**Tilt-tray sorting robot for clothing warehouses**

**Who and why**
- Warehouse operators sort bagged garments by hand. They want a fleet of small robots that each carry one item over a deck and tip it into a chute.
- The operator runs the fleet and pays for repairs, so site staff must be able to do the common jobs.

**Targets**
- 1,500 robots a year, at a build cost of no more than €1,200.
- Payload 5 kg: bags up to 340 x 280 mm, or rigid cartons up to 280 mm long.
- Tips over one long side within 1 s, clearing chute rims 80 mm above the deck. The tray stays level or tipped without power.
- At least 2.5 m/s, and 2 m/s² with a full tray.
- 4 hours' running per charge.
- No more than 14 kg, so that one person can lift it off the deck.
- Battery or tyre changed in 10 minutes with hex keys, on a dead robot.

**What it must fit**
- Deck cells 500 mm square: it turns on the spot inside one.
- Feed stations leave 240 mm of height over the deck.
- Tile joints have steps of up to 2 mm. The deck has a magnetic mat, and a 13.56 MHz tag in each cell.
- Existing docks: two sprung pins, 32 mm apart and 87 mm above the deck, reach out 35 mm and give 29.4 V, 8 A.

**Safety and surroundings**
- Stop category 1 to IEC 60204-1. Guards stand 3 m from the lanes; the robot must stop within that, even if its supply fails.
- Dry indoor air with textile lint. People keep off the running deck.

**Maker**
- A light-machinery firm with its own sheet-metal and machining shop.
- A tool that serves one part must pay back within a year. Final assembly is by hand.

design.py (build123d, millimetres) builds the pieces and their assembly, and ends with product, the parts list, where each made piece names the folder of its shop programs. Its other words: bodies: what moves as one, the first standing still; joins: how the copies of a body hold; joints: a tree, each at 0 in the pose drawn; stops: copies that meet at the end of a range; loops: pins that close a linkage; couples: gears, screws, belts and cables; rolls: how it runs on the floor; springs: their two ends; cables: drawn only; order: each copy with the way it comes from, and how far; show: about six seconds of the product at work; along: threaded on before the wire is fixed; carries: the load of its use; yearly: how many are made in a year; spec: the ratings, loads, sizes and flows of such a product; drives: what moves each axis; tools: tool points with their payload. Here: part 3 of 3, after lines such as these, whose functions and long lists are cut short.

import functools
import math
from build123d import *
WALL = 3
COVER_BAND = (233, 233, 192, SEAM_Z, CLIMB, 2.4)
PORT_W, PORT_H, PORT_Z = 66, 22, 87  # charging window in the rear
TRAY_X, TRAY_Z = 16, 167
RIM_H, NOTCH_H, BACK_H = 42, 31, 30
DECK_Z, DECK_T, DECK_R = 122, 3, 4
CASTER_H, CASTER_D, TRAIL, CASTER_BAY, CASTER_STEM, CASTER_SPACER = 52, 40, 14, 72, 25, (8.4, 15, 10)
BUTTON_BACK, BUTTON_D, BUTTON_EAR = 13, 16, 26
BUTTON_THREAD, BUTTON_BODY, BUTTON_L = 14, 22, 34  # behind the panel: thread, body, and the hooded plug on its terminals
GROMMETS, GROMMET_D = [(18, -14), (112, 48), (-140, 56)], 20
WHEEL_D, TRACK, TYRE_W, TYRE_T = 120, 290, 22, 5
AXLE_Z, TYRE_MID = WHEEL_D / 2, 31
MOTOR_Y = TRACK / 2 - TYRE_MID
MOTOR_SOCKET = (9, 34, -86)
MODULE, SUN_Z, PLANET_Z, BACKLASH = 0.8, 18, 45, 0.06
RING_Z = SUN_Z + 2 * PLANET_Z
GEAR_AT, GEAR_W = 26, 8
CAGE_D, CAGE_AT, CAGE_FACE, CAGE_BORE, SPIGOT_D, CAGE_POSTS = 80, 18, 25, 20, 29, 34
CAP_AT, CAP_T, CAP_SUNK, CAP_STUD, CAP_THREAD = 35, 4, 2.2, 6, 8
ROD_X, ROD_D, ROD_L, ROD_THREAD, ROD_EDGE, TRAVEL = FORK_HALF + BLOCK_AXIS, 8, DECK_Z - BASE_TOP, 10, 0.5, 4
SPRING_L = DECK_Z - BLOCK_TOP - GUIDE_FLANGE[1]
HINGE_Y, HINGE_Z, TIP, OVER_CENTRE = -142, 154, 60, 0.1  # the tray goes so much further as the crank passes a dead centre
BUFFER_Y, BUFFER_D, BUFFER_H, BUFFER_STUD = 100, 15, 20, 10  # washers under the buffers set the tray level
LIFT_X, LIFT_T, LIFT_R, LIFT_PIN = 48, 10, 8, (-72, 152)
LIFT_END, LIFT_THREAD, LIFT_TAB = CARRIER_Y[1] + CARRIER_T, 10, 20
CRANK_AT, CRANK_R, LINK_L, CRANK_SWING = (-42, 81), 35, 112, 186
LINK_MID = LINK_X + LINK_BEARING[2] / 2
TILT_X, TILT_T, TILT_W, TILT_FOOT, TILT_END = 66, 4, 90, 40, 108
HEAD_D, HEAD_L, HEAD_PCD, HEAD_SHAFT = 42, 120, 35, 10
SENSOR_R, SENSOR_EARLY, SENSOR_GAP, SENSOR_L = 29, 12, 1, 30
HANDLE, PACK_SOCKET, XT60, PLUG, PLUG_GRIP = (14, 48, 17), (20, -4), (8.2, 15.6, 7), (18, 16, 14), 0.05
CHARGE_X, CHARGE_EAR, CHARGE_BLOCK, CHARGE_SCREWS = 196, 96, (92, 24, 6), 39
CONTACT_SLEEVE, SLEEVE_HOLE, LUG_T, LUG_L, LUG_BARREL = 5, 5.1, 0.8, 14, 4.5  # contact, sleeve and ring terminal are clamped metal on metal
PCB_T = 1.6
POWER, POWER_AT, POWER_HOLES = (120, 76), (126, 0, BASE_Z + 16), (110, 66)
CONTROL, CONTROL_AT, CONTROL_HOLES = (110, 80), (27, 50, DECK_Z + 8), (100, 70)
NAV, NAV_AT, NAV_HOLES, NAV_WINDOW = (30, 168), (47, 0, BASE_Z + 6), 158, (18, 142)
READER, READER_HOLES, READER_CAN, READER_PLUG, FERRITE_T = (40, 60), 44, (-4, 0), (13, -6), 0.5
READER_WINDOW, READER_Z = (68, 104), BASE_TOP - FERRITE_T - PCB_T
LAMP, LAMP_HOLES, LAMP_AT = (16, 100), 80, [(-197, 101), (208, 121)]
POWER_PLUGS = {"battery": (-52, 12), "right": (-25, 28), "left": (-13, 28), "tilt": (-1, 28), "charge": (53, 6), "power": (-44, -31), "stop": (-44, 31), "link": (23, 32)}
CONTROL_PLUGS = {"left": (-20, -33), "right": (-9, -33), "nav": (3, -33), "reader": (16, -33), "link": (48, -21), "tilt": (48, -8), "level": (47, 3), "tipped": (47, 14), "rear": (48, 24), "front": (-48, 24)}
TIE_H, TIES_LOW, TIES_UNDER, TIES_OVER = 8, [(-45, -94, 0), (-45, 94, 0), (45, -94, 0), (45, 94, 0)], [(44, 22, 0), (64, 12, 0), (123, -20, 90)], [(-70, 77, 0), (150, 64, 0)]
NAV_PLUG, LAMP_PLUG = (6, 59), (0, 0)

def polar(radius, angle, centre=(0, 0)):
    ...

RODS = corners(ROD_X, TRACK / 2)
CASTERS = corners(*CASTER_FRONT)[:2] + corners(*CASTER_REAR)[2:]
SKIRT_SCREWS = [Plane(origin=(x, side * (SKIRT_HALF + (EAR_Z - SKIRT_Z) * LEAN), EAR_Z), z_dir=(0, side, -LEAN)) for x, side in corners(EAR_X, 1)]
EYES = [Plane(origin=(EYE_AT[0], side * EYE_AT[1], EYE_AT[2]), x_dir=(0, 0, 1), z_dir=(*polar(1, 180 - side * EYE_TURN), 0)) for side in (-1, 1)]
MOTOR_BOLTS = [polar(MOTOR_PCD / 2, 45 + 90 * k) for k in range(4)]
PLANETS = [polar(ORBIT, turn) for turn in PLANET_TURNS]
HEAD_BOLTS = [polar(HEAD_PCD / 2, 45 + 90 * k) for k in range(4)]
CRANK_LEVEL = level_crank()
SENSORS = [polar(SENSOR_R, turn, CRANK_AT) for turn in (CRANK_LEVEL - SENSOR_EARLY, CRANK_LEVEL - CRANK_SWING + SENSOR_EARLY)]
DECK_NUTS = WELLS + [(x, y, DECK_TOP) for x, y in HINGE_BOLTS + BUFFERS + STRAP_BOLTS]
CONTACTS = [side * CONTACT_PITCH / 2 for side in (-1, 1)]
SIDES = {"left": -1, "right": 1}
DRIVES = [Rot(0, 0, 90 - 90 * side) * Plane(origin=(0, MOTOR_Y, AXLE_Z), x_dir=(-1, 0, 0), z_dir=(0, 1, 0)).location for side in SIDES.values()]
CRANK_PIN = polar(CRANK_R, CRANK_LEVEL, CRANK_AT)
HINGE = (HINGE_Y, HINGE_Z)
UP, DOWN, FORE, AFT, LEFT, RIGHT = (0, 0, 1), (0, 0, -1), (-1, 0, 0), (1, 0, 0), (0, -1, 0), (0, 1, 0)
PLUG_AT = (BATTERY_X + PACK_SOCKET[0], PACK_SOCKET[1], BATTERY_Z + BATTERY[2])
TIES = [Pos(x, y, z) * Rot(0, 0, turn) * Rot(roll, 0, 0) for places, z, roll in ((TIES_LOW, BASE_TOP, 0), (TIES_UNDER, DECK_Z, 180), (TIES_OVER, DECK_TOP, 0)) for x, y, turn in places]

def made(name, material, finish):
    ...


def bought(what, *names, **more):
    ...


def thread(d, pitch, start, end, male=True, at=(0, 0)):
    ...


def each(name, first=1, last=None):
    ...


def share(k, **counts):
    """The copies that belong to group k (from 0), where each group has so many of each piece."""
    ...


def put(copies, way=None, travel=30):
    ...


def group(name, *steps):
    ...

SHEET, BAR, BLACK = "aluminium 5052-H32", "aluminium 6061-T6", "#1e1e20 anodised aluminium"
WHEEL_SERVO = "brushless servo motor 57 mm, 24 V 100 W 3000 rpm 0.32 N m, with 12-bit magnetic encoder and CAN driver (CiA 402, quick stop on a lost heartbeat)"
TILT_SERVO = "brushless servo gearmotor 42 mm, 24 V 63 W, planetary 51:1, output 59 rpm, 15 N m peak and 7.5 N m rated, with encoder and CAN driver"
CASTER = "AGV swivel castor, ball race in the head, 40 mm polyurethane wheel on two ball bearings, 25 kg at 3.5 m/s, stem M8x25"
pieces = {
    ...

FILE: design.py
    **made("Drive bracket", SHEET, "aluminium"), **made("Planet carrier", BAR, "#6f6e66 anodised aluminium"), **made("Carrier cap", BAR, "aluminium"),
    **made("Sun gear", "case-hardening steel 16MnCr5", "steel"), **made("Planet gear", "case-hardening steel 16MnCr5", "steel"), **made("Ring gear", "alloy steel 42CrMo4", "steel"),
    **made("Wheel cover", BAR, "aluminium"), **made("Wheel rim", BAR, "aluminium"), **made("Tyre", "rubber NR", "black rubber"),
    **made("Tilt bracket", SHEET, "aluminium"), **made("Crank", "alloy steel 42CrMo4", "zinc steel"), **made("Link", "mild steel S235", "zinc steel"),
    **made("Hinge block", BAR, BLACK), **made("Hinge shaft", "hardened shaft steel", "blackened steel"),
    **made("Side arm", BAR, BLACK), **made("Lift arm", BAR, BLACK), **made("Tray carrier", SHEET, "#46454a anodised aluminium"),
    **made("Battery cradle", SHEET, "aluminium"), **made("Battery strap", SHEET, "aluminium"), **made("Battery bed", "foam", "black foam"), **made("Battery pad", "foam", "black foam"),
    **made("Contact block", "acetal (POM)", "black plastic"), **made("Charging contact", "copper", "nickel"),
    **made("Power board", "FR4", "green plastic"), **made("Control board", "FR4", "green plastic"), **made("Navigation board", "FR4", "green plastic"), **made("Lamp board", "FR4", "white plastic"),
    **made("Front caster bracket", SHEET, "aluminium"), **made("Tyre ring", BAR, "aluminium"), **made("Battery hatch", "ABS", "#ece8e8 plastic"),
    **made("Crank stop", "acetal (POM)", "white plastic"), **made("Link spacer", "free-cutting steel 11SMnPb30", "blackened steel"),
    **made("Right front caster bracket", SHEET, "aluminium"), **made("Tag reader holder", "ABS", "black plastic"),
    **bought(WHEEL_SERVO, "Wheel motor", finish="black paint", material="steel", grams=820, threads=[thread(4, 0.7, 0, -8, False, at) for at in MOTOR_BOLTS]),
    **bought(WHEEL_SERVO, "Wheel motor shaft", finish="steel", material="steel", grams=36),
    **bought(TILT_SERVO, "Tilt gearmotor", finish="black paint", material="steel", grams=830, threads=[thread(4, 0.7, 0, -8, False, at) for at in HEAD_BOLTS]),
    **bought(TILT_SERVO, "Tilt gearmotor shaft", finish="steel", material="steel", grams=26),
    **bought("lithium-ion battery pack 7S4P 25.2 V 8 Ah, with protection board and thermistor, pull handle and XT60 socket", "Battery", finish="#2455a4 plastic", material="PVC", grams=1500),
    **bought("angled plug XT60 with hood, 60 A", "Battery plug", finish="yellow plastic", material="PA6", grams=8),
    **bought("RFID reader module 13.56 MHz, loop antenna backed by a ferrite sheet, 5 V 0.1 A, TTL UART", "Tag reader", finish="blue plastic", material="FR4", grams=15),
    **bought(CASTER, "Caster stem", finish="zinc steel", material="steel", grams=34, threads=[thread(8, 1.25, 0, CASTER_STEM)]),
    **bought(CASTER, "Caster fork", finish="zinc steel", material="steel", grams=36),
    **bought(CASTER, "Caster wheel", finish="dark grey plastic", material="polyurethane", grams=28),
    **bought("linear ball bushing block SC8LUU", "Bushing block", finish="aluminium", material="aluminium", grams=102),
    **bought("spacer sleeve 8.4x15x10", "Caster spacer", finish="aluminium", material="aluminium"),
    **bought("rubber sleeve 7.7x16x13", "Stop washer", finish="black rubber", material="rubber NBR"),
    **bought("ball bearing 6810-2RS C3 50x65x7", "Inboard bearing inner", finish="steel", material="steel", grams=20),
    **bought("ball bearing 6810-2RS C3 50x65x7", "Inboard bearing outer", finish="steel", material="steel", grams=32),
    **bought("ball bearing 6800-2RS C3 10x19x5", "Outboard bearing inner", "Outboard bearing outer", finish="steel", material="steel"),
    **bought("ball bearing 625-2Z C3 5x16x5", "Planet bearing inner", "Planet bearing outer", finish="steel", material="steel"),
    **bought("flanged ball bearing F688-2Z C3 8x16x5", "Link bearing inner", "Link bearing outer", finish="steel", material="steel"),
    **bought("flanged ball bearing F6800-2RS 10x19x5", "Hinge bearing inner", "Hinge bearing outer", finish="steel", material="steel"),
    **bought("radial shaft seal 50x58x4 NBR", "Wheel seal", finish="black rubber", material="rubber NBR"),
    **bought("spring pin ISO 8752 2.5x12", "Sun pin", finish="blackened steel", material="spring steel"),
    **bought("ISO2338 3x16", "Wheel pin"),
    **bought("parallel pin ISO 2338 5x18, class h8", "Planet pin", finish="steel", material="steel"),
    **bought("spacer ring 5x8x2.5", "Planet spacer", finish="steel", material="steel"),
    **bought("hexagon spacer M4x10, male and female", "Cap spacer", finish="zinc steel", material="steel",
             threads=[thread(4, 0.7, 0, -CAP_STUD), thread(4, 0.7, CAP_AT - CAGE_FACE, CAP_AT - CAGE_FACE - CAP_THREAD, False)]),
    **bought("shim ring 10x13x1", "Hinge shim", finish="steel", material="steel"),
    **bought("parallel key DIN 6885 3x3x10", "Key", finish="steel", material="steel"),
    **bought("shoulder screw ISO 7379 6x10 M5", "Shoulder bolt", finish="blackened steel", material="steel", threads=[thread(5, 0.8, 0, -9.5)]),
    **bought("DIN6799 8", "Shaft clip"),
    **bought("rubber buffer 15x20 with M4x10 stud", "Buffer", finish="black rubber", material="rubber NR", grams=8, threads=[thread(4, 0.7, 0, -BUFFER_STUD)]),
    **bought("washer ISO 7093 4.3x12x1", "Buffer washer", finish="zinc steel", material="steel"),
    **bought("spacer sleeve 3.2x5x4.5", "Contact sleeve", finish="brass", material="brass"),
    **bought("ring terminal M3 for 2.5 mm2", "Ring terminal", finish="tin", material="copper"),
    **bought("self-adhesive cable clip 13x13", "Cable clip", finish="black plastic", material="PA6"),
    **bought("snap-in cable grommet for a 20 mm hole", "Grommet", finish="black plastic", material="PA6"),
    **bought("inductive proximity sensor M8x1, 5 V NPN, range 2 mm", "End sensor", finish="nickel", material="brass", grams=10, threads=[thread(8, 1, 0.5, SENSOR_L - 3)]),
    **bought("latching push button switch 16 mm, 24 V 3 A, normally open, with hooded plug", "Power button", finish="steel", material="stainless steel", grams=14, threads=[thread(BUTTON_D, 1, 0, -BUTTON_THREAD)]),
    **bought("latching push button switch 16 mm, 24 V 3 A, normally open, with hooded plug", "Power button cap", finish="black plastic", material="PC"),
    **bought("latching stop button switch 16 mm, 24 V 3 A, normally closed, with hooded plug", "Stop button", finish="steel", material="stainless steel", grams=14, threads=[thread(BUTTON_D, 1, 0, -BUTTON_THREAD)]),
    **bought("latching stop button switch 16 mm, 24 V 3 A, normally closed, with hooded plug", "Stop button cap", finish="black plastic", material="PC"),

    **bought("panel nut M16x1", "Button nut", finish="nickel", material="brass", threads=[thread(BUTTON_D, 1, 0, 3, False)]),
    **bought("ISO7380 M3x6", "Power board screw", "Control board screw", "Navigation board screw", "Tag reader screw", "Hatch screw"),
    **bought("ISO7380 M3x10", "Contact block screw"),
    **bought("ISO7380 M4x6", "Cradle screw"),
    **bought("ISO7380 M4x8", "Cover screw", "Tray screw", "Strap screw", "Cap screw", "Holder screw"),
    **bought("ISO7380 M4x8", "Skirt screw", finish="zinc steel"), **bought("ISO7380 M4x10", "Side arm screw", finish="zinc steel"),
    **bought("ISO7380 M4x10", "Rod foot screw", "Rod top screw", "Gearmotor screw", "Tyre screw"),
    **bought("knurled thumb screw M4x10 on a 20 mm neck, with hexagon socket and nylon locking patch", "Lift arm screw", finish="blackened steel", material="steel", threads=[thread(4, 0.7, 0, -LIFT_THREAD)]),
    **bought("ISO7380 M5x10", "Tilt bracket screw"), **bought("ISO7380 M5x12", "Post top screw"), **bought("ISO7380 M5x20", "Crank stop screw"),
    **bought("ISO10642 M3x14", "Contact screw"), **bought("ISO10642 M3x22", "Wheel screw"), **bought("ISO10642 M4x10", "Caster bracket screw"),
    **bought("ISO4762 M3x22", "Block screw"), **bought("ISO4762 M4x25", "Motor screw"), **bought("ISO4762 M4x25", "Hinge block screw", finish="blackened steel"),
    **bought("ISO4026 M4x5", "Arm set screw"), **bought("ISO4026 M4x8", "Crank screw"),
    **bought("TAPPING 2.9x9.5", "Lamp board screw"), **bought("INSERT M4x6", "Tray insert"), **bought("INSERT M3x3", "Hatch insert", "Tag reader insert"),
    **bought("ISO4035 M8x1", "Sensor nut"), **bought("ISO10511 M3", "Contact nut"),
    **bought("CLINCH M4", "Caster bracket nut", "Upper plate nut"), **bought("CLINCH M5", "Tilt bracket nut", "Crank stop nut"),
    **bought("STANDOFF M3x16", "Power board standoff"), **bought("STANDOFF M3x8", "Control board standoff"), **bought("STANDOFF M3x6", "Navigation board standoff"),
}

bodies = {
    "chassis": [],
    "crank": ["Crank-1", "Tilt gearmotor shaft-1", "Key-1", "Crank screw-1"] + share(0, Link_bearing_inner=1, Link_spacer=2, Shoulder_bolt=1),
    "link": ["Link-1"] + each("Link bearing outer", 1, 2),
    "tray": share(0, Tray=1, Tray_carrier=1, Lift_arm=1, Side_arm=2, Hinge_shaft=1, Shaft_clip=2, Hinge_shim=2, Hinge_bearing_inner=2, Arm_set_screw=2, Side_arm_screw=8, Lift_arm_screw=1, Tray_insert=4, Tray_screw=4)
    + share(1, Link_bearing_inner=1, Link_spacer=2, Shoulder_bolt=1),
}
# The linkage's dead centre ends the tip, with the tray's lip still clear of the cover.
joints = [
    {"name": "tray tilt", "type": "hinge", "on": "chassis", "moves": "tray", "at": [TRAY_X, *HINGE], "axis": AFT, "range": [-OVER_CENTRE, TIP + OVER_CENTRE]},
    {"name": "tilt crank", "type": "hinge", "on": "chassis", "moves": "crank", "at": [LIFT_X, *CRANK_AT], "axis": FORE, "range": [0, CRANK_SWING]},
    {"name": "link", "type": "hinge", "on": "crank", "moves": "link", "at": [LINK_MID, *CRANK_PIN], "axis": AFT},
]
# The 51:1 head passes three quarters of the motor's torque: 0.2 N m becomes 7.5 at the crank.
# Between the dead centres the tray comes down by its own weight, and the driver pulls it with no more than the head's drag.
drives = [{"joint": "tilt crank", "by": ["Tilt gearmotor-1", "Tilt gearmotor shaft-1"], "rated": 7.5, "peak": 15, "speed": 350}]
CASTER_BRACKETS = ["Front caster bracket-1", "Right front caster bracket-1"] + each("Caster bracket", 1, 2)
CHASSIS_STANDOFFS = each("Power board standoff", 1, 4) + each("Navigation board standoff", 1, 2)
# Screws that go into metal, save the thumb screw, are set with medium thread locker
# Nuts and standoffs are clinched, and the knurled inserts are melted in
joins = [[copy, host, "press"] for host, copies in {
    "Chassis-1": CHASSIS_STANDOFFS, "Upper plate-1": each("Control board standoff", 1, 4) + each("Upper plate nut", 1, len(DECK_NUTS)),
    "Tilt bracket-1": each("Tilt bracket nut", 1, 4) + each("Crank stop nut", 1, 2), "Tray-1": each("Tray insert", 1, 4), "Cover-1": each("Hatch insert", 1, 2), "Battery-1": ["Battery plug-1"],
    "Tag reader holder-1": each("Tag reader insert", 1, 2), "Link-1": each("Link bearing outer", 1, 2), "Link bearing inner-1": each("Link spacer", 1, 2), "Link bearing inner-2": each("Link spacer", 3, 4),
    "Hinge block-1": ["Hinge bearing outer-1"], "Hinge block-2": ["Hinge bearing outer-2"], **{hat: share(k, Caster_bracket_nut=2) for k, hat in enumerate(CASTER_BRACKETS)},
}.items() for copy in copies]
joins += [["Front light strip-1", "Cover-1", "glue"], ["Rear light strip-1", "Cover-1", "glue"], ["Battery pad-1", "Battery strap-1", "glue"], ["Battery bed-1", "Battery cradle-1", "glue"]]
joins += [[washer, rod, "press"] for washer, rod in zip(each("Stop washer", 1, 4), each("Guide rod", 1, 4))]  # stretched on by hand
joins += [[clip, "Chassis-1" if k < len(TIES_LOW) else "Upper plate-1", "glue"] for k, clip in enumerate(each("Cable clip", 1, len(TIES)))]
joins += [[clip, "Hinge shaft-1", "snap"] for clip in each("Shaft clip", 1, 2)] + [[grommet, "Upper plate-1", "snap"] for grommet in each("Grommet", 1, 3)]
stops = [{"joint": "tray tilt", "at": 0, "between": ["Side arm-1", "Buffer-1"]}] + [{"joint": "tilt crank", "at": at, "between": ["Crank-1", "Crank stop-1"]} for at in (0, CRANK_SWING)]
couples, springs, benches = [], [], []

for k, (name, side) in enumerate(SIDES.items()):
    one = lambda piece: f"{piece}-{k + 1}"
    out, inward, axle = (0, side, 0), (0, -side, 0), [0, side * TRACK / 2, AXLE_Z]
    rods = [n + 1 for n, (_, y) in enumerate(RODS) if y * side > 0]
    planets = range(3 * k + 1, 3 * k + 4)
    bodies[f"{name} drive"] = share(k, Drive_bracket=1, Bushing_block=2, Block_screw=8, Wheel_motor=1, Motor_screw=4, Planet_carrier=1, Planet_pin=3, Planet_spacer=3, Planet_bearing_inner=3,
                                    Cap_spacer=3, Carrier_cap=1, Cap_screw=3, Inboard_bearing_inner=1, Outboard_bearing_inner=1) + share(k + 2, Planet_spacer=3) + [f"Spring guide-{n}" for n in rods]
    bodies[f"{name} wheel"] = share(k, Wheel_rim=1, Tyre=1, Tyre_ring=1, Tyre_screw=3, Ring_gear=1, Wheel_cover=1, Wheel_pin=1, Wheel_seal=1, Wheel_screw=6, Inboard_bearing_outer=1, Outboard_bearing_outer=1)
    bodies[f"{name} rotor"] = share(k, Wheel_motor_shaft=1, Sun_gear=1, Sun_pin=1)
    joints += [{"name": f"{name} suspension", "type": "slide", "on": "chassis", "moves": f"{name} drive", "at": axle, "axis": UP, "range": [-TRAVEL, TRAVEL], "lifted": True},
               {"name": f"{name} wheel", "type": "hinge", "on": f"{name} drive", "moves": f"{name} wheel", "at": axle, "axis": LEFT},
               {"name": f"{name} rotor", "type": "hinge", "on": f"{name} drive", "moves": f"{name} rotor", "at": axle, "axis": LEFT}]
    # The controller keeps the torque within the tyre's grip: 1.5 N m speed up or stop the loaded robot.
    drives.append({"joint": f"{name} wheel", "by": [one("Wheel motor"), one("Wheel motor shaft")], "rated": 1.8, "peak": 5.4, "speed": 3000})
    stops += [{"joint": f"{name} suspension", "at": TRAVEL, "between": [f"Spring guide-{rods[0]}", "Upper plate-1"]},
              {"joint": f"{name} suspension", "at": -TRAVEL, "between": [f"Bushing block-{2 * k + 2 - k}", f"Stop washer-{rods[0]}"]}]
    springs += [{"copy": f"Spring-{n}", "from": [f"{name} drive", [*RODS[n - 1], DECK_Z - SPRING_L]], "to": ["chassis", [*RODS[n - 1], DECK_Z]]} for n in rods]
    for n, at in zip(planets, PLANETS):
        bodies[f"planet {n}"] = [f"Planet gear-{n}", f"Planet bearing outer-{n}"]
        joints.append({"name": f"planet {n}", "type": "hinge", "on": f"{name} drive", "moves": f"planet {n}", "at": list((DRIVES[k] * Pos(*at, GEAR_AT + GEAR_W / 2)).position), "axis": LEFT})
        couples.append({"follows": f"planet {n}", "drive": f"{name} wheel", "ratio": RING_Z / PLANET_Z, "between": [f"Planet gear-{n}", one("Ring gear")]})
        joins += [[f"Planet bearing outer-{n}", f"Planet gear-{n}", "press"], [f"Planet pin-{n}", one("Planet carrier"), "press"]]
    couples.append({"follows": f"{name} rotor", "drive": f"planet {planets[0]}", "ratio": -PLANET_Z / SUN_Z, "between": [one("Sun gear"), f"Planet gear-{planets[0]}"]})
    joins += [[one(a), one(b), how] for a, b, how in (("Tyre", "Tyre ring", "overmould"), ("Sun pin", "Sun gear", "press"), ("Wheel seal", "Wheel cover", "press"), ("Inboard bearing outer", "Wheel cover", "press"),
                                                      ("Outboard bearing outer", "Wheel rim", "press"), ("Wheel pin", "Wheel cover", "press"))]
    benches += [
        group(f"{name} hub", put(one("Wheel cover")), put(one("Wheel pin"), out), put(one("Wheel seal"), out), put([one("Inboard bearing outer"), one("Inboard bearing inner")], out), put(one("Planet carrier"), out)),
        group(f"{name} wheel", put(one("Wheel rim")), put([one("Outboard bearing outer"), one("Outboard bearing inner")], inward)),
        group(f"{name} tyre", put(one("Tyre ring")), {**put(one("Tyre")), "in_place": "poured"}),  # the rubber is pressed and cured on its ring
        *[group(f"planet {n}", put(f"Planet gear-{n}"), put([f"Planet bearing outer-{n}", f"Planet bearing inner-{n}"], out)) for n in planets],
        group(f"{name} drive", put(share(k, Wheel_motor=1, Wheel_motor_shaft=1)), put(one("Sun gear"), out), put(one("Sun pin"), AFT), put(one("Drive bracket"), out, 50), put(f"@{name} hub", out, 50),
              put(share(k, Motor_screw=4), out, 40), put(share(k, Cap_spacer=3), out), put(share(k, Planet_pin=3), out), put(share(k, Planet_spacer=3), out), *[put(f"@planet {n}", out) for n in planets],
              put(share(k + 2, Planet_spacer=3), out), put(one("Ring gear"), out), put(one("Carrier cap"), out), put(share(k, Cap_screw=3), out, 40),
              put(f"@{name} wheel", out, 50), put(share(k, Wheel_screw=6), out, 40), put(f"@{name} tyre", out, 50), put(share(k, Tyre_screw=3), out),
              *[step for n, way in ((2 * k, (-side, 0, 0)), (2 * k + 1, (side, 0, 0))) for step in (put(share(n, Bushing_block=1), way), put(share(n, Block_screw=4), way, 40))],
              put([f"Guide rod-{n}" for n in rods], UP, 110), put([f"Stop washer-{n}" for n in rods], DOWN)),
    ]

for k, (x, y) in enumerate(CASTERS):
    bodies[f"caster fork {k + 1}"], bodies[f"caster wheel {k + 1}"] = share(k, Caster_fork=1), share(k, Caster_wheel=1)
    joints += [{"name": f"caster swivel {k + 1}", "type": "hinge", "on": "chassis", "moves": f"caster fork {k + 1}", "at": [x, y, CASTER_H - 6], "axis": UP},
               {"name": f"caster wheel {k + 1}", "type": "hinge", "on": f"caster fork {k + 1}", "moves": f"caster wheel {k + 1}", "at": [x + TRAIL, y, CASTER_D / 2], "axis": LEFT}]
    caster, spacer = put(share(k, Caster_stem=1, Caster_fork=1, Caster_wheel=1), DOWN, 70), share(k, Caster_spacer=1)
    if k < len(EYES):
        button, way = ("Power button", "Stop button")[k], EYES[k].z_dir
        steps = [put([f"{button}-1", f"{button} cap-1"], way, 40), {"put": share(k, Button_nut=1), "path": [list(-way * BUTTON_L), [0, 0, -60]]}, put(spacer, DOWN, 60), caster]
    else:
        steps = [caster, put(spacer, UP)]
    benches.append(group(f"caster {k + 1}", put(CASTER_BRACKETS[k]), put(share(k, Caster_bracket_nut=2), UP), *steps, put(share(k, Post=1), UP)))

CRANK_WAY = (0, *polar(1, CRANK_LEVEL))
benches += [
    group("link", put("Link-1"), *[put(share(k, Link_bearing_outer=1, Link_bearing_inner=1), FORE) for k in range(2)], put(["Link spacer-1", "Link spacer-3"], AFT), put(["Link spacer-2", "Link spacer-4"], FORE)),
    group("tilt unit", put("Tilt bracket-1"), put(each("Tilt bracket nut", 1, 4), DOWN, 10), put(each("Crank stop nut", 1, 2), AFT), put(["Tilt gearmotor-1", "Tilt gearmotor shaft-1"], AFT, 60),
          put(each("Gearmotor screw", 1, 4), FORE), put(each("End sensor", 1, 2), FORE, 40), put(each("Sensor nut", 1, 2), AFT), put("Crank stop-1", FORE), put(each("Crank stop screw", 1, 2), FORE),
          put("Key-1", CRANK_WAY, 10), put("Crank-1", FORE), put("Crank screw-1", [-v for v in CRANK_WAY], 12), put("@link", FORE), put("Shoulder bolt-1", FORE)),
    group("charging block", put("Contact block-1"), put(each("Charging contact", 1, 2), AFT), put(each("Contact sleeve", 1, 2), FORE), put(each("Contact screw", 1, 2), AFT),
          put(each("Ring terminal", 1, 2), FORE), put(each("Contact nut", 1, 2), FORE)),
    group("upper plate", put("Upper plate-1"), put(each("Upper plate nut", 1, len(DECK_NUTS)), DOWN), put(each("Control board standoff", 1, 4), DOWN), put(each("Grommet", 1, 3), UP),
          put(each("Cable clip", 5, 7), DOWN), put(each("Cable clip", 8, 9), UP),
          put("@tilt unit", DOWN, 60), put(each("Tilt bracket screw", 1, 4), UP), put("@charging block", AFT), put(each("Contact block screw", 1, 2), AFT),
          put("Control board-1", UP), put(each("Control board screw", 1, 4), UP), put(each("Buffer washer", 1, 2), UP), put(each("Buffer", 1, 2), UP)),
    group("tag reader", put("Tag reader holder-1"), put(each("Tag reader insert", 1, 2), DOWN), put("Tag reader-1", DOWN), put(each("Tag reader screw", 1, 2), DOWN)),
    group("battery strap", put("Battery strap-1"), put("Battery pad-1", DOWN)),
    group("cover", put("Cover-1"), put(each("Hatch insert", 1, 2), UP), put("Front light strip-1", DOWN), put("Rear light strip-1", DOWN), put(each("Lamp board", 1, 2), DOWN, 50), put(each("Lamp board screw", 1, 4), DOWN, 50)),
    *[group(f"hinge block {k + 1}", put(share(k, Hinge_block=1)), put(share(k, Hinge_bearing_outer=1, Hinge_bearing_inner=1), way)) for k, way in enumerate((FORE, AFT))],
    group("hinge", put("Hinge shaft-1"), put("Lift arm-1", AFT, 150), put("@hinge block 1", FORE, 40), put("@hinge block 2", AFT, 40)),
    group("tray", put("Tray-1"), put(each("Tray insert", 1, 4), DOWN), put("Tray carrier-1", DOWN), put(each("Tray screw", 1, 4), DOWN)),
]
# The harness is laid before the skirt goes on
# The shaft lines up its blocks before they are screwed down, and the link is bolted in the open; the tray goes on last.
# Service needs no power: with the thumb screw out and the tray propped on it, the hatch (two screws) bares the battery and its plug.
# The skirt (four screws) bares fuse, power plugs and tyres: with the robot jacked up, a tyre slides off its hub and swings out below the cover.
# Tray (nine screws), hinge and cover come off only for the control board and the lamps.
order = [
    put("Chassis-1"), put(CHASSIS_STANDOFFS, DOWN), put(each("Cable clip", 1, len(TIES_LOW)), UP), *benches,
    *[put(f"@caster {k + 1}", UP, 70) for k in range(4)], put(each("Caster bracket screw", 1, 8), DOWN),
    put("@tag reader", UP, 120), put(["Navigation board-1", "Power board-1", "Battery cradle-1"], UP, 120),
    put(each("Navigation board screw", 1, 2) + each("Holder screw", 1, 2) + each("Power board screw", 1, 4) + each("Cradle screw", 1, 2), UP, 120), put("Battery bed-1", UP, 120),
    put("@left drive", UP, 130), put("@right drive", UP, 130), put(each("Rod foot screw", 1, 4), DOWN), put(each("Spring guide", 1, 4), UP, 60), put(each("Spring", 1, 4), UP, 60),
    put("@upper plate", UP, 100), put(each("Rod top screw", 1, 4) + each("Post top screw", 1, 4), UP),
    put("Skirt-1", DOWN, 130), *[put(copy, plane.z_dir, 15) for copy, plane in zip(each("Skirt screw", 1, 4), SKIRT_SCREWS)],
    put("@cover", UP, 100), put(each("Cover screw", 1, 6), UP, 50),
    put("Battery-1", UP, 130), put("@battery strap", UP), put(each("Strap screw", 1, 2), UP), put("Battery plug-1", UP, 40), put("Battery hatch-1", UP), put(each("Hatch screw", 1, 2), UP),
    put("@hinge", UP, 40), put(each("Hinge block screw", 1, 4), UP, 40), put("Shoulder bolt-2", FORE, 25),
    *[put(copy, way) for k, way in enumerate((FORE, AFT)) for copy in share(k, Hinge_shim=1, Side_arm=1)], put(each("Shaft clip", 1, 2), LEFT),
    put("@tray", UP, 40), put("Lift arm screw-1", RIGHT), put(each("Side arm screw", 1, 4), FORE), put(each("Side arm screw", 5, 8), AFT), put(each("Arm set screw", 1, 2), LEFT),
]


def cable(d, colour, *stations, to="chassis"):
    """A station is a point, or a point and the way that the cable takes there; the last one lies on the body named."""
    points = [Vector(station[0] if len(station) == 2 else station) for station in stations]
    ways = [Vector(station[1]) if len(station) == 2 else (points[k + 1] - points[k]).normalized() + (points[k] - points[k - 1]).normalized() for k, station in enumerate(stations)]
    rounded = lambda vector: [round(v, 2) + 0.0 for v in vector]
    return {"d": d, "finish": f"{colour} rubber", "through": [[to if at is points[-1] else "chassis", rounded(at), rounded(way.normalized())] for at, way in zip(points, ways)]}


def on_power(name, high=6, aside=0):
    return POWER_AT[0] + POWER_PLUGS[name][0], POWER_AT[1] + POWER_PLUGS[name][1] + aside, POWER_AT[2] + PCB_T + high


def off_control(name, way, aside=0):
    return tuple(Vector(CONTROL_AT) + Vector(*CONTROL_PLUGS[name]) + Vector(0, aside, PCB_T + 2.5) + Vector(way) * 6), way


def grommet(k, x=0, y=0):
    return (GROMMETS[k][0] + x, GROMMETS[k][1] + y, DECK_Z - 1.5), DOWN


def tie(k, way, aside=0):
    return tuple((TIES[k] * Pos(0, aside, TIE_H)).position), way


def motor_socket(end, side):
    return (end * MOTOR_SOCKET[0], side * (MOTOR_Y + MOTOR_SOCKET[2]), AXLE_Z + MOTOR_SOCKET[1]), DOWN


def tilt_socket(back):
    return (TILT_X + HEAD_L - back, CRANK_AT[0] + HEAD_D / 2 + 4, CRANK_AT[1]), LEFT


def lamp_socket(k, aside):
    return (LAMP_AT[k][0], aside, LAMP_AT[k][1] - PCB_T - 6), UP


def from_button(k, plug):
    """Up over the caster's bracket, down beside the battery, under the wheel motor, and onto the power board from its side."""
    side, (x, y, z) = 2 * k - 1, on_power(plug)
    back = -EYES[k].z_dir
    inward, terminal = Vector(0, 0, side).cross(back) * -1, EYES[k].origin + back * (BUTTON_BACK + BUTTON_L - 5)
    return [(tuple(terminal + inward * (BUTTON_D / 2 - 0.5)), tuple(inward)), (tuple(terminal + inward * 20 + Vector(0, 0, 12)), UP), ((-146, side * 75, 75), (1, side * 0.2, 0)), ((-96, side * 80, 70), (1, 0, -0.3)),
            ((-70, side * 84, 44), (0.4, side * 0.2, -1)), tie(k, AFT), tie(k + 2, AFT), ((60, side * 94, 22), AFT), ((x, side * 74, 22), (0, -side, 0)),
            ((x, y + side * 24, z - 1), (0, -side * 0.3, 1)), ((x, y + side * 11, z + 11), (0, -side, 0)), ((x, y, z), DOWN)]


SENSOR_ENDS = [((LIFT_X + LIFT_T + SENSOR_GAP + SENSOR_L, *at), FORE) for at in SENSORS]

# Rails
#   battery  25.2 V, 14 A rated and 39 A peak: pack, XT60 plug, two 4 mm2 cores, XT60, 30 A fuse on the power board
#   drives   the same, behind four FETs and a changeover relay in series. Both need the power button, the stop button and the watchdog.
#            The relay closes first and precharges the rail through 22 ohm; the FETs switch the load, so the contacts never do.
#   stop     category 1 to IEC 60204-1. On the stop button, a gate or a lost radio the controller orders a quick stop; if it falls silent, the drivers begin one after 50 ms.
#   brake    the dropped relay lays the drive rail on a 1.2 ohm resistor. If the supply fails at full speed, that alone stops the robot, within 2.8 m: guards stand 3 m off.
#            Above 31 V a chopper feeds the same resistor, when the pack takes no charge. A 10 A fuse and a thermal fuse on the resistor part a chopper that sticks.
#   charge   29.4 V, 8 A from the dock: two contacts, 12 A fuse, two diodes side by side
#   5 V      1 A converter (to 42 V in) on the power board, behind the power button: watchdog, control board, tag reader, end sensors, lamp boards
#   3.3 V    1 A regulator on the control board: controller, gyro, CAN, navigation board
# Loads
#   wheel motors (5.2 A, peak 16 A) and tilt gearmotor (3.3 A, peak 6.6 A): driver and encoder are built in; an XT30 lead of two 1.5 mm2 cores from the drive rail, and a CAN lead from the control board
#   end sensors: inputs of the control board, three cores each, on JST XH plugs, which don't fit the CAN leads' JST PH
#   navigation board: I2C, five cores, on the only five-way plugs; tag reader, which names each cell of the deck: UART, four cores, its 5 V output divided to 3.2 V
#   lamp boards: low-side switches of the control board, two cores each; power and stop button: two cores each to the power board
#   link, six cores: 5 V, the volts of battery, drives and stop loop, and the controller's beat for the watchdog
# The controller beats only while it hears the fleet's radio, and after a stop only once it has been reset: the deck's stop buttons and gates halt every robot.
cables = [
    cable(7, "black", ((PLUG_AT[0] + PLUG[0] / 2, PLUG_AT[1], PLUG_AT[2] + 8), AFT), ((-24, -2, 110), (0.3, 0.1, -1)), ((4, 3, 76), (1, 0.15, -0.3)), ((48, 12, 70), AFT), (on_power("battery", 16), DOWN)),
    cable(5, "black", (on_power("right", 10.5), UP), (96, 26, 78), (74, 22, 106), tie(4, FORE), ((28, 25, 113), (-1, 0.25, -0.1)), motor_socket(1, 1), to="right drive"),
    cable(5, "black", (on_power("left", 10.5), UP), (110, 22, 76), (92, 14, 104), tie(5, FORE), ((30, -19, 113), (-1, -0.9, 0)), motor_socket(1, -1), to="left drive"),
    cable(5, "black", (on_power("tilt", 10.5), UP), (133, 26, 66), (154, 10, 85), tilt_socket(26)),
    *[cable(3, colour, ((CHARGE_X - LUG_BARREL / 2, y, PORT_Z - LUG_L), DOWN), (on_power("charge", 10.5, math.copysign(2.5, y)), DOWN)) for colour, y in zip(("red", "black"), CONTACTS)],
    cable(3, "grey", *from_button(0, "power")),
    cable(3, "red", *from_button(1, "stop")),
    cable(3, "grey", off_control("link", AFT), grommet(1, 0, -5), (130, 37, 82), (on_power("link"), DOWN)),
    cable(3, "green", off_control("left", LEFT), grommet(0, -4, -2), motor_socket(-1, -1), to="left drive"),
    cable(3, "green", off_control("right", LEFT), grommet(0, -1, 2), ((9, 6, 107), (-0.6, 1, 0)), motor_socket(-1, 1), to="right drive"),
    cable(3, "green", off_control("tilt", AFT), grommet(1, 5, -1), (140, 42, 98), (170, 16, 88), tilt_socket(10)),
    cable(3, "grey", off_control("nav", LEFT), grommet(0, 4, 0), (30, -6, 96), (44, 26, 84), (52, 52, 58), ((NAV_AT[0] + NAV_PLUG[0], NAV_PLUG[1], NAV_AT[2] + PCB_T + 6), DOWN)),
    cable(3, "grey", off_control("reader", LEFT), ((33, -9, 135), (-1, -0.5, 0)), grommet(0, 3, -4), (17, -9, 96), ((*READER_PLUG, READER_Z + PCB_T + 6), DOWN)),
    cable(3, "black", off_control("level", AFT), grommet(1, -4, 1), (114, 42, 90), (120, 10, 60), (114, -24, 53), SENSOR_ENDS[0]),
    cable(3, "black", off_control("tipped", AFT), grommet(1, 1, 5), ((120, 36, 106), LEFT), tie(6, LEFT), ((123, -42, 114), LEFT), (112, -57, 109), SENSOR_ENDS[1]),
    *[cable(1.6, colour, off_control("front", FORE, y), tie(7, FORE, y), ((-104, 77 + y, 133), FORE), ((-129, 66 + y, 134), (-1, -1, 0)), grommet(2, 0, y), (-158, 54 + y, 98), (-188, 36 + y, 84 + y), ((LAMP_AT[0][0], 12, 81 + y), LEFT), lamp_socket(0, y))
      for colour, y in (("red", -1), ("black", 1))],
    *[cable(1.6, colour, off_control("rear", AFT, y), tie(8, AFT, y), ((188, 60 + y, 131), AFT), ((202, 58 + y, 117), DOWN), ((206, 42, 103 - y), LEFT), ((LAMP_AT[1][0], 11, 102 - y), LEFT), lamp_socket(1, -y))
      for colour, y in (("red", -1), ("black", 1))],
]

product = {
    "name": "Tilt-tray sorting robot",
    "yearly": 1500,
    "pieces": pieces,
    "bodies": bodies,
    "joins": joins,
    "joints": joints,
    "stops": stops,
    "loops": [{"between": ["link", "tray"], "at": [LINK_MID, *LIFT_PIN], "axis": AFT}],
    "couples": couples,
    "springs": springs,
    "drives": drives,
    "tools": [{"on": "Tray-1", "at": [TRAY_X, 0, TRAY_Z + WALL], "payload_kg": 5}],
    "carries": [{"on": ["Tray-1"], "newtons": 50}],
    "rolls": {"along": FORE, "wheels": [["left wheel", "Tyre-1"], ["right wheel", "Tyre-2"]] + [[f"caster wheel {k}", f"Caster wheel-{k}"] for k in range(1, 5)]},
    "cables": cables,
    "order": order,
    "show": [{"light": True, "seconds": 0.3}, {"move": {"roll": 500}, "seconds": 1.6}, {"move": {"tilt crank": CRANK_SWING}, "seconds": 1.2}, {"move": {"tilt crank": CRANK_SWING}, "seconds": 0.4},
             {"move": {"tilt crank": 0}, "seconds": 1.0}, {"move": {"roll": 0}, "seconds": 1.6}],
    "spec": {"size": [2 * COVER_BAND[0], 2 * COVER_BAND[2], TRAY_Z + RIM_H], "grams": 12000, "volts": 25.2, "run_hours": 4,
             "work": [{"drive": "tilt crank", "by": "motor", "out": "tray tilt", "travel": TIP, "newtons": 7000, "rated": 7500}]},
}
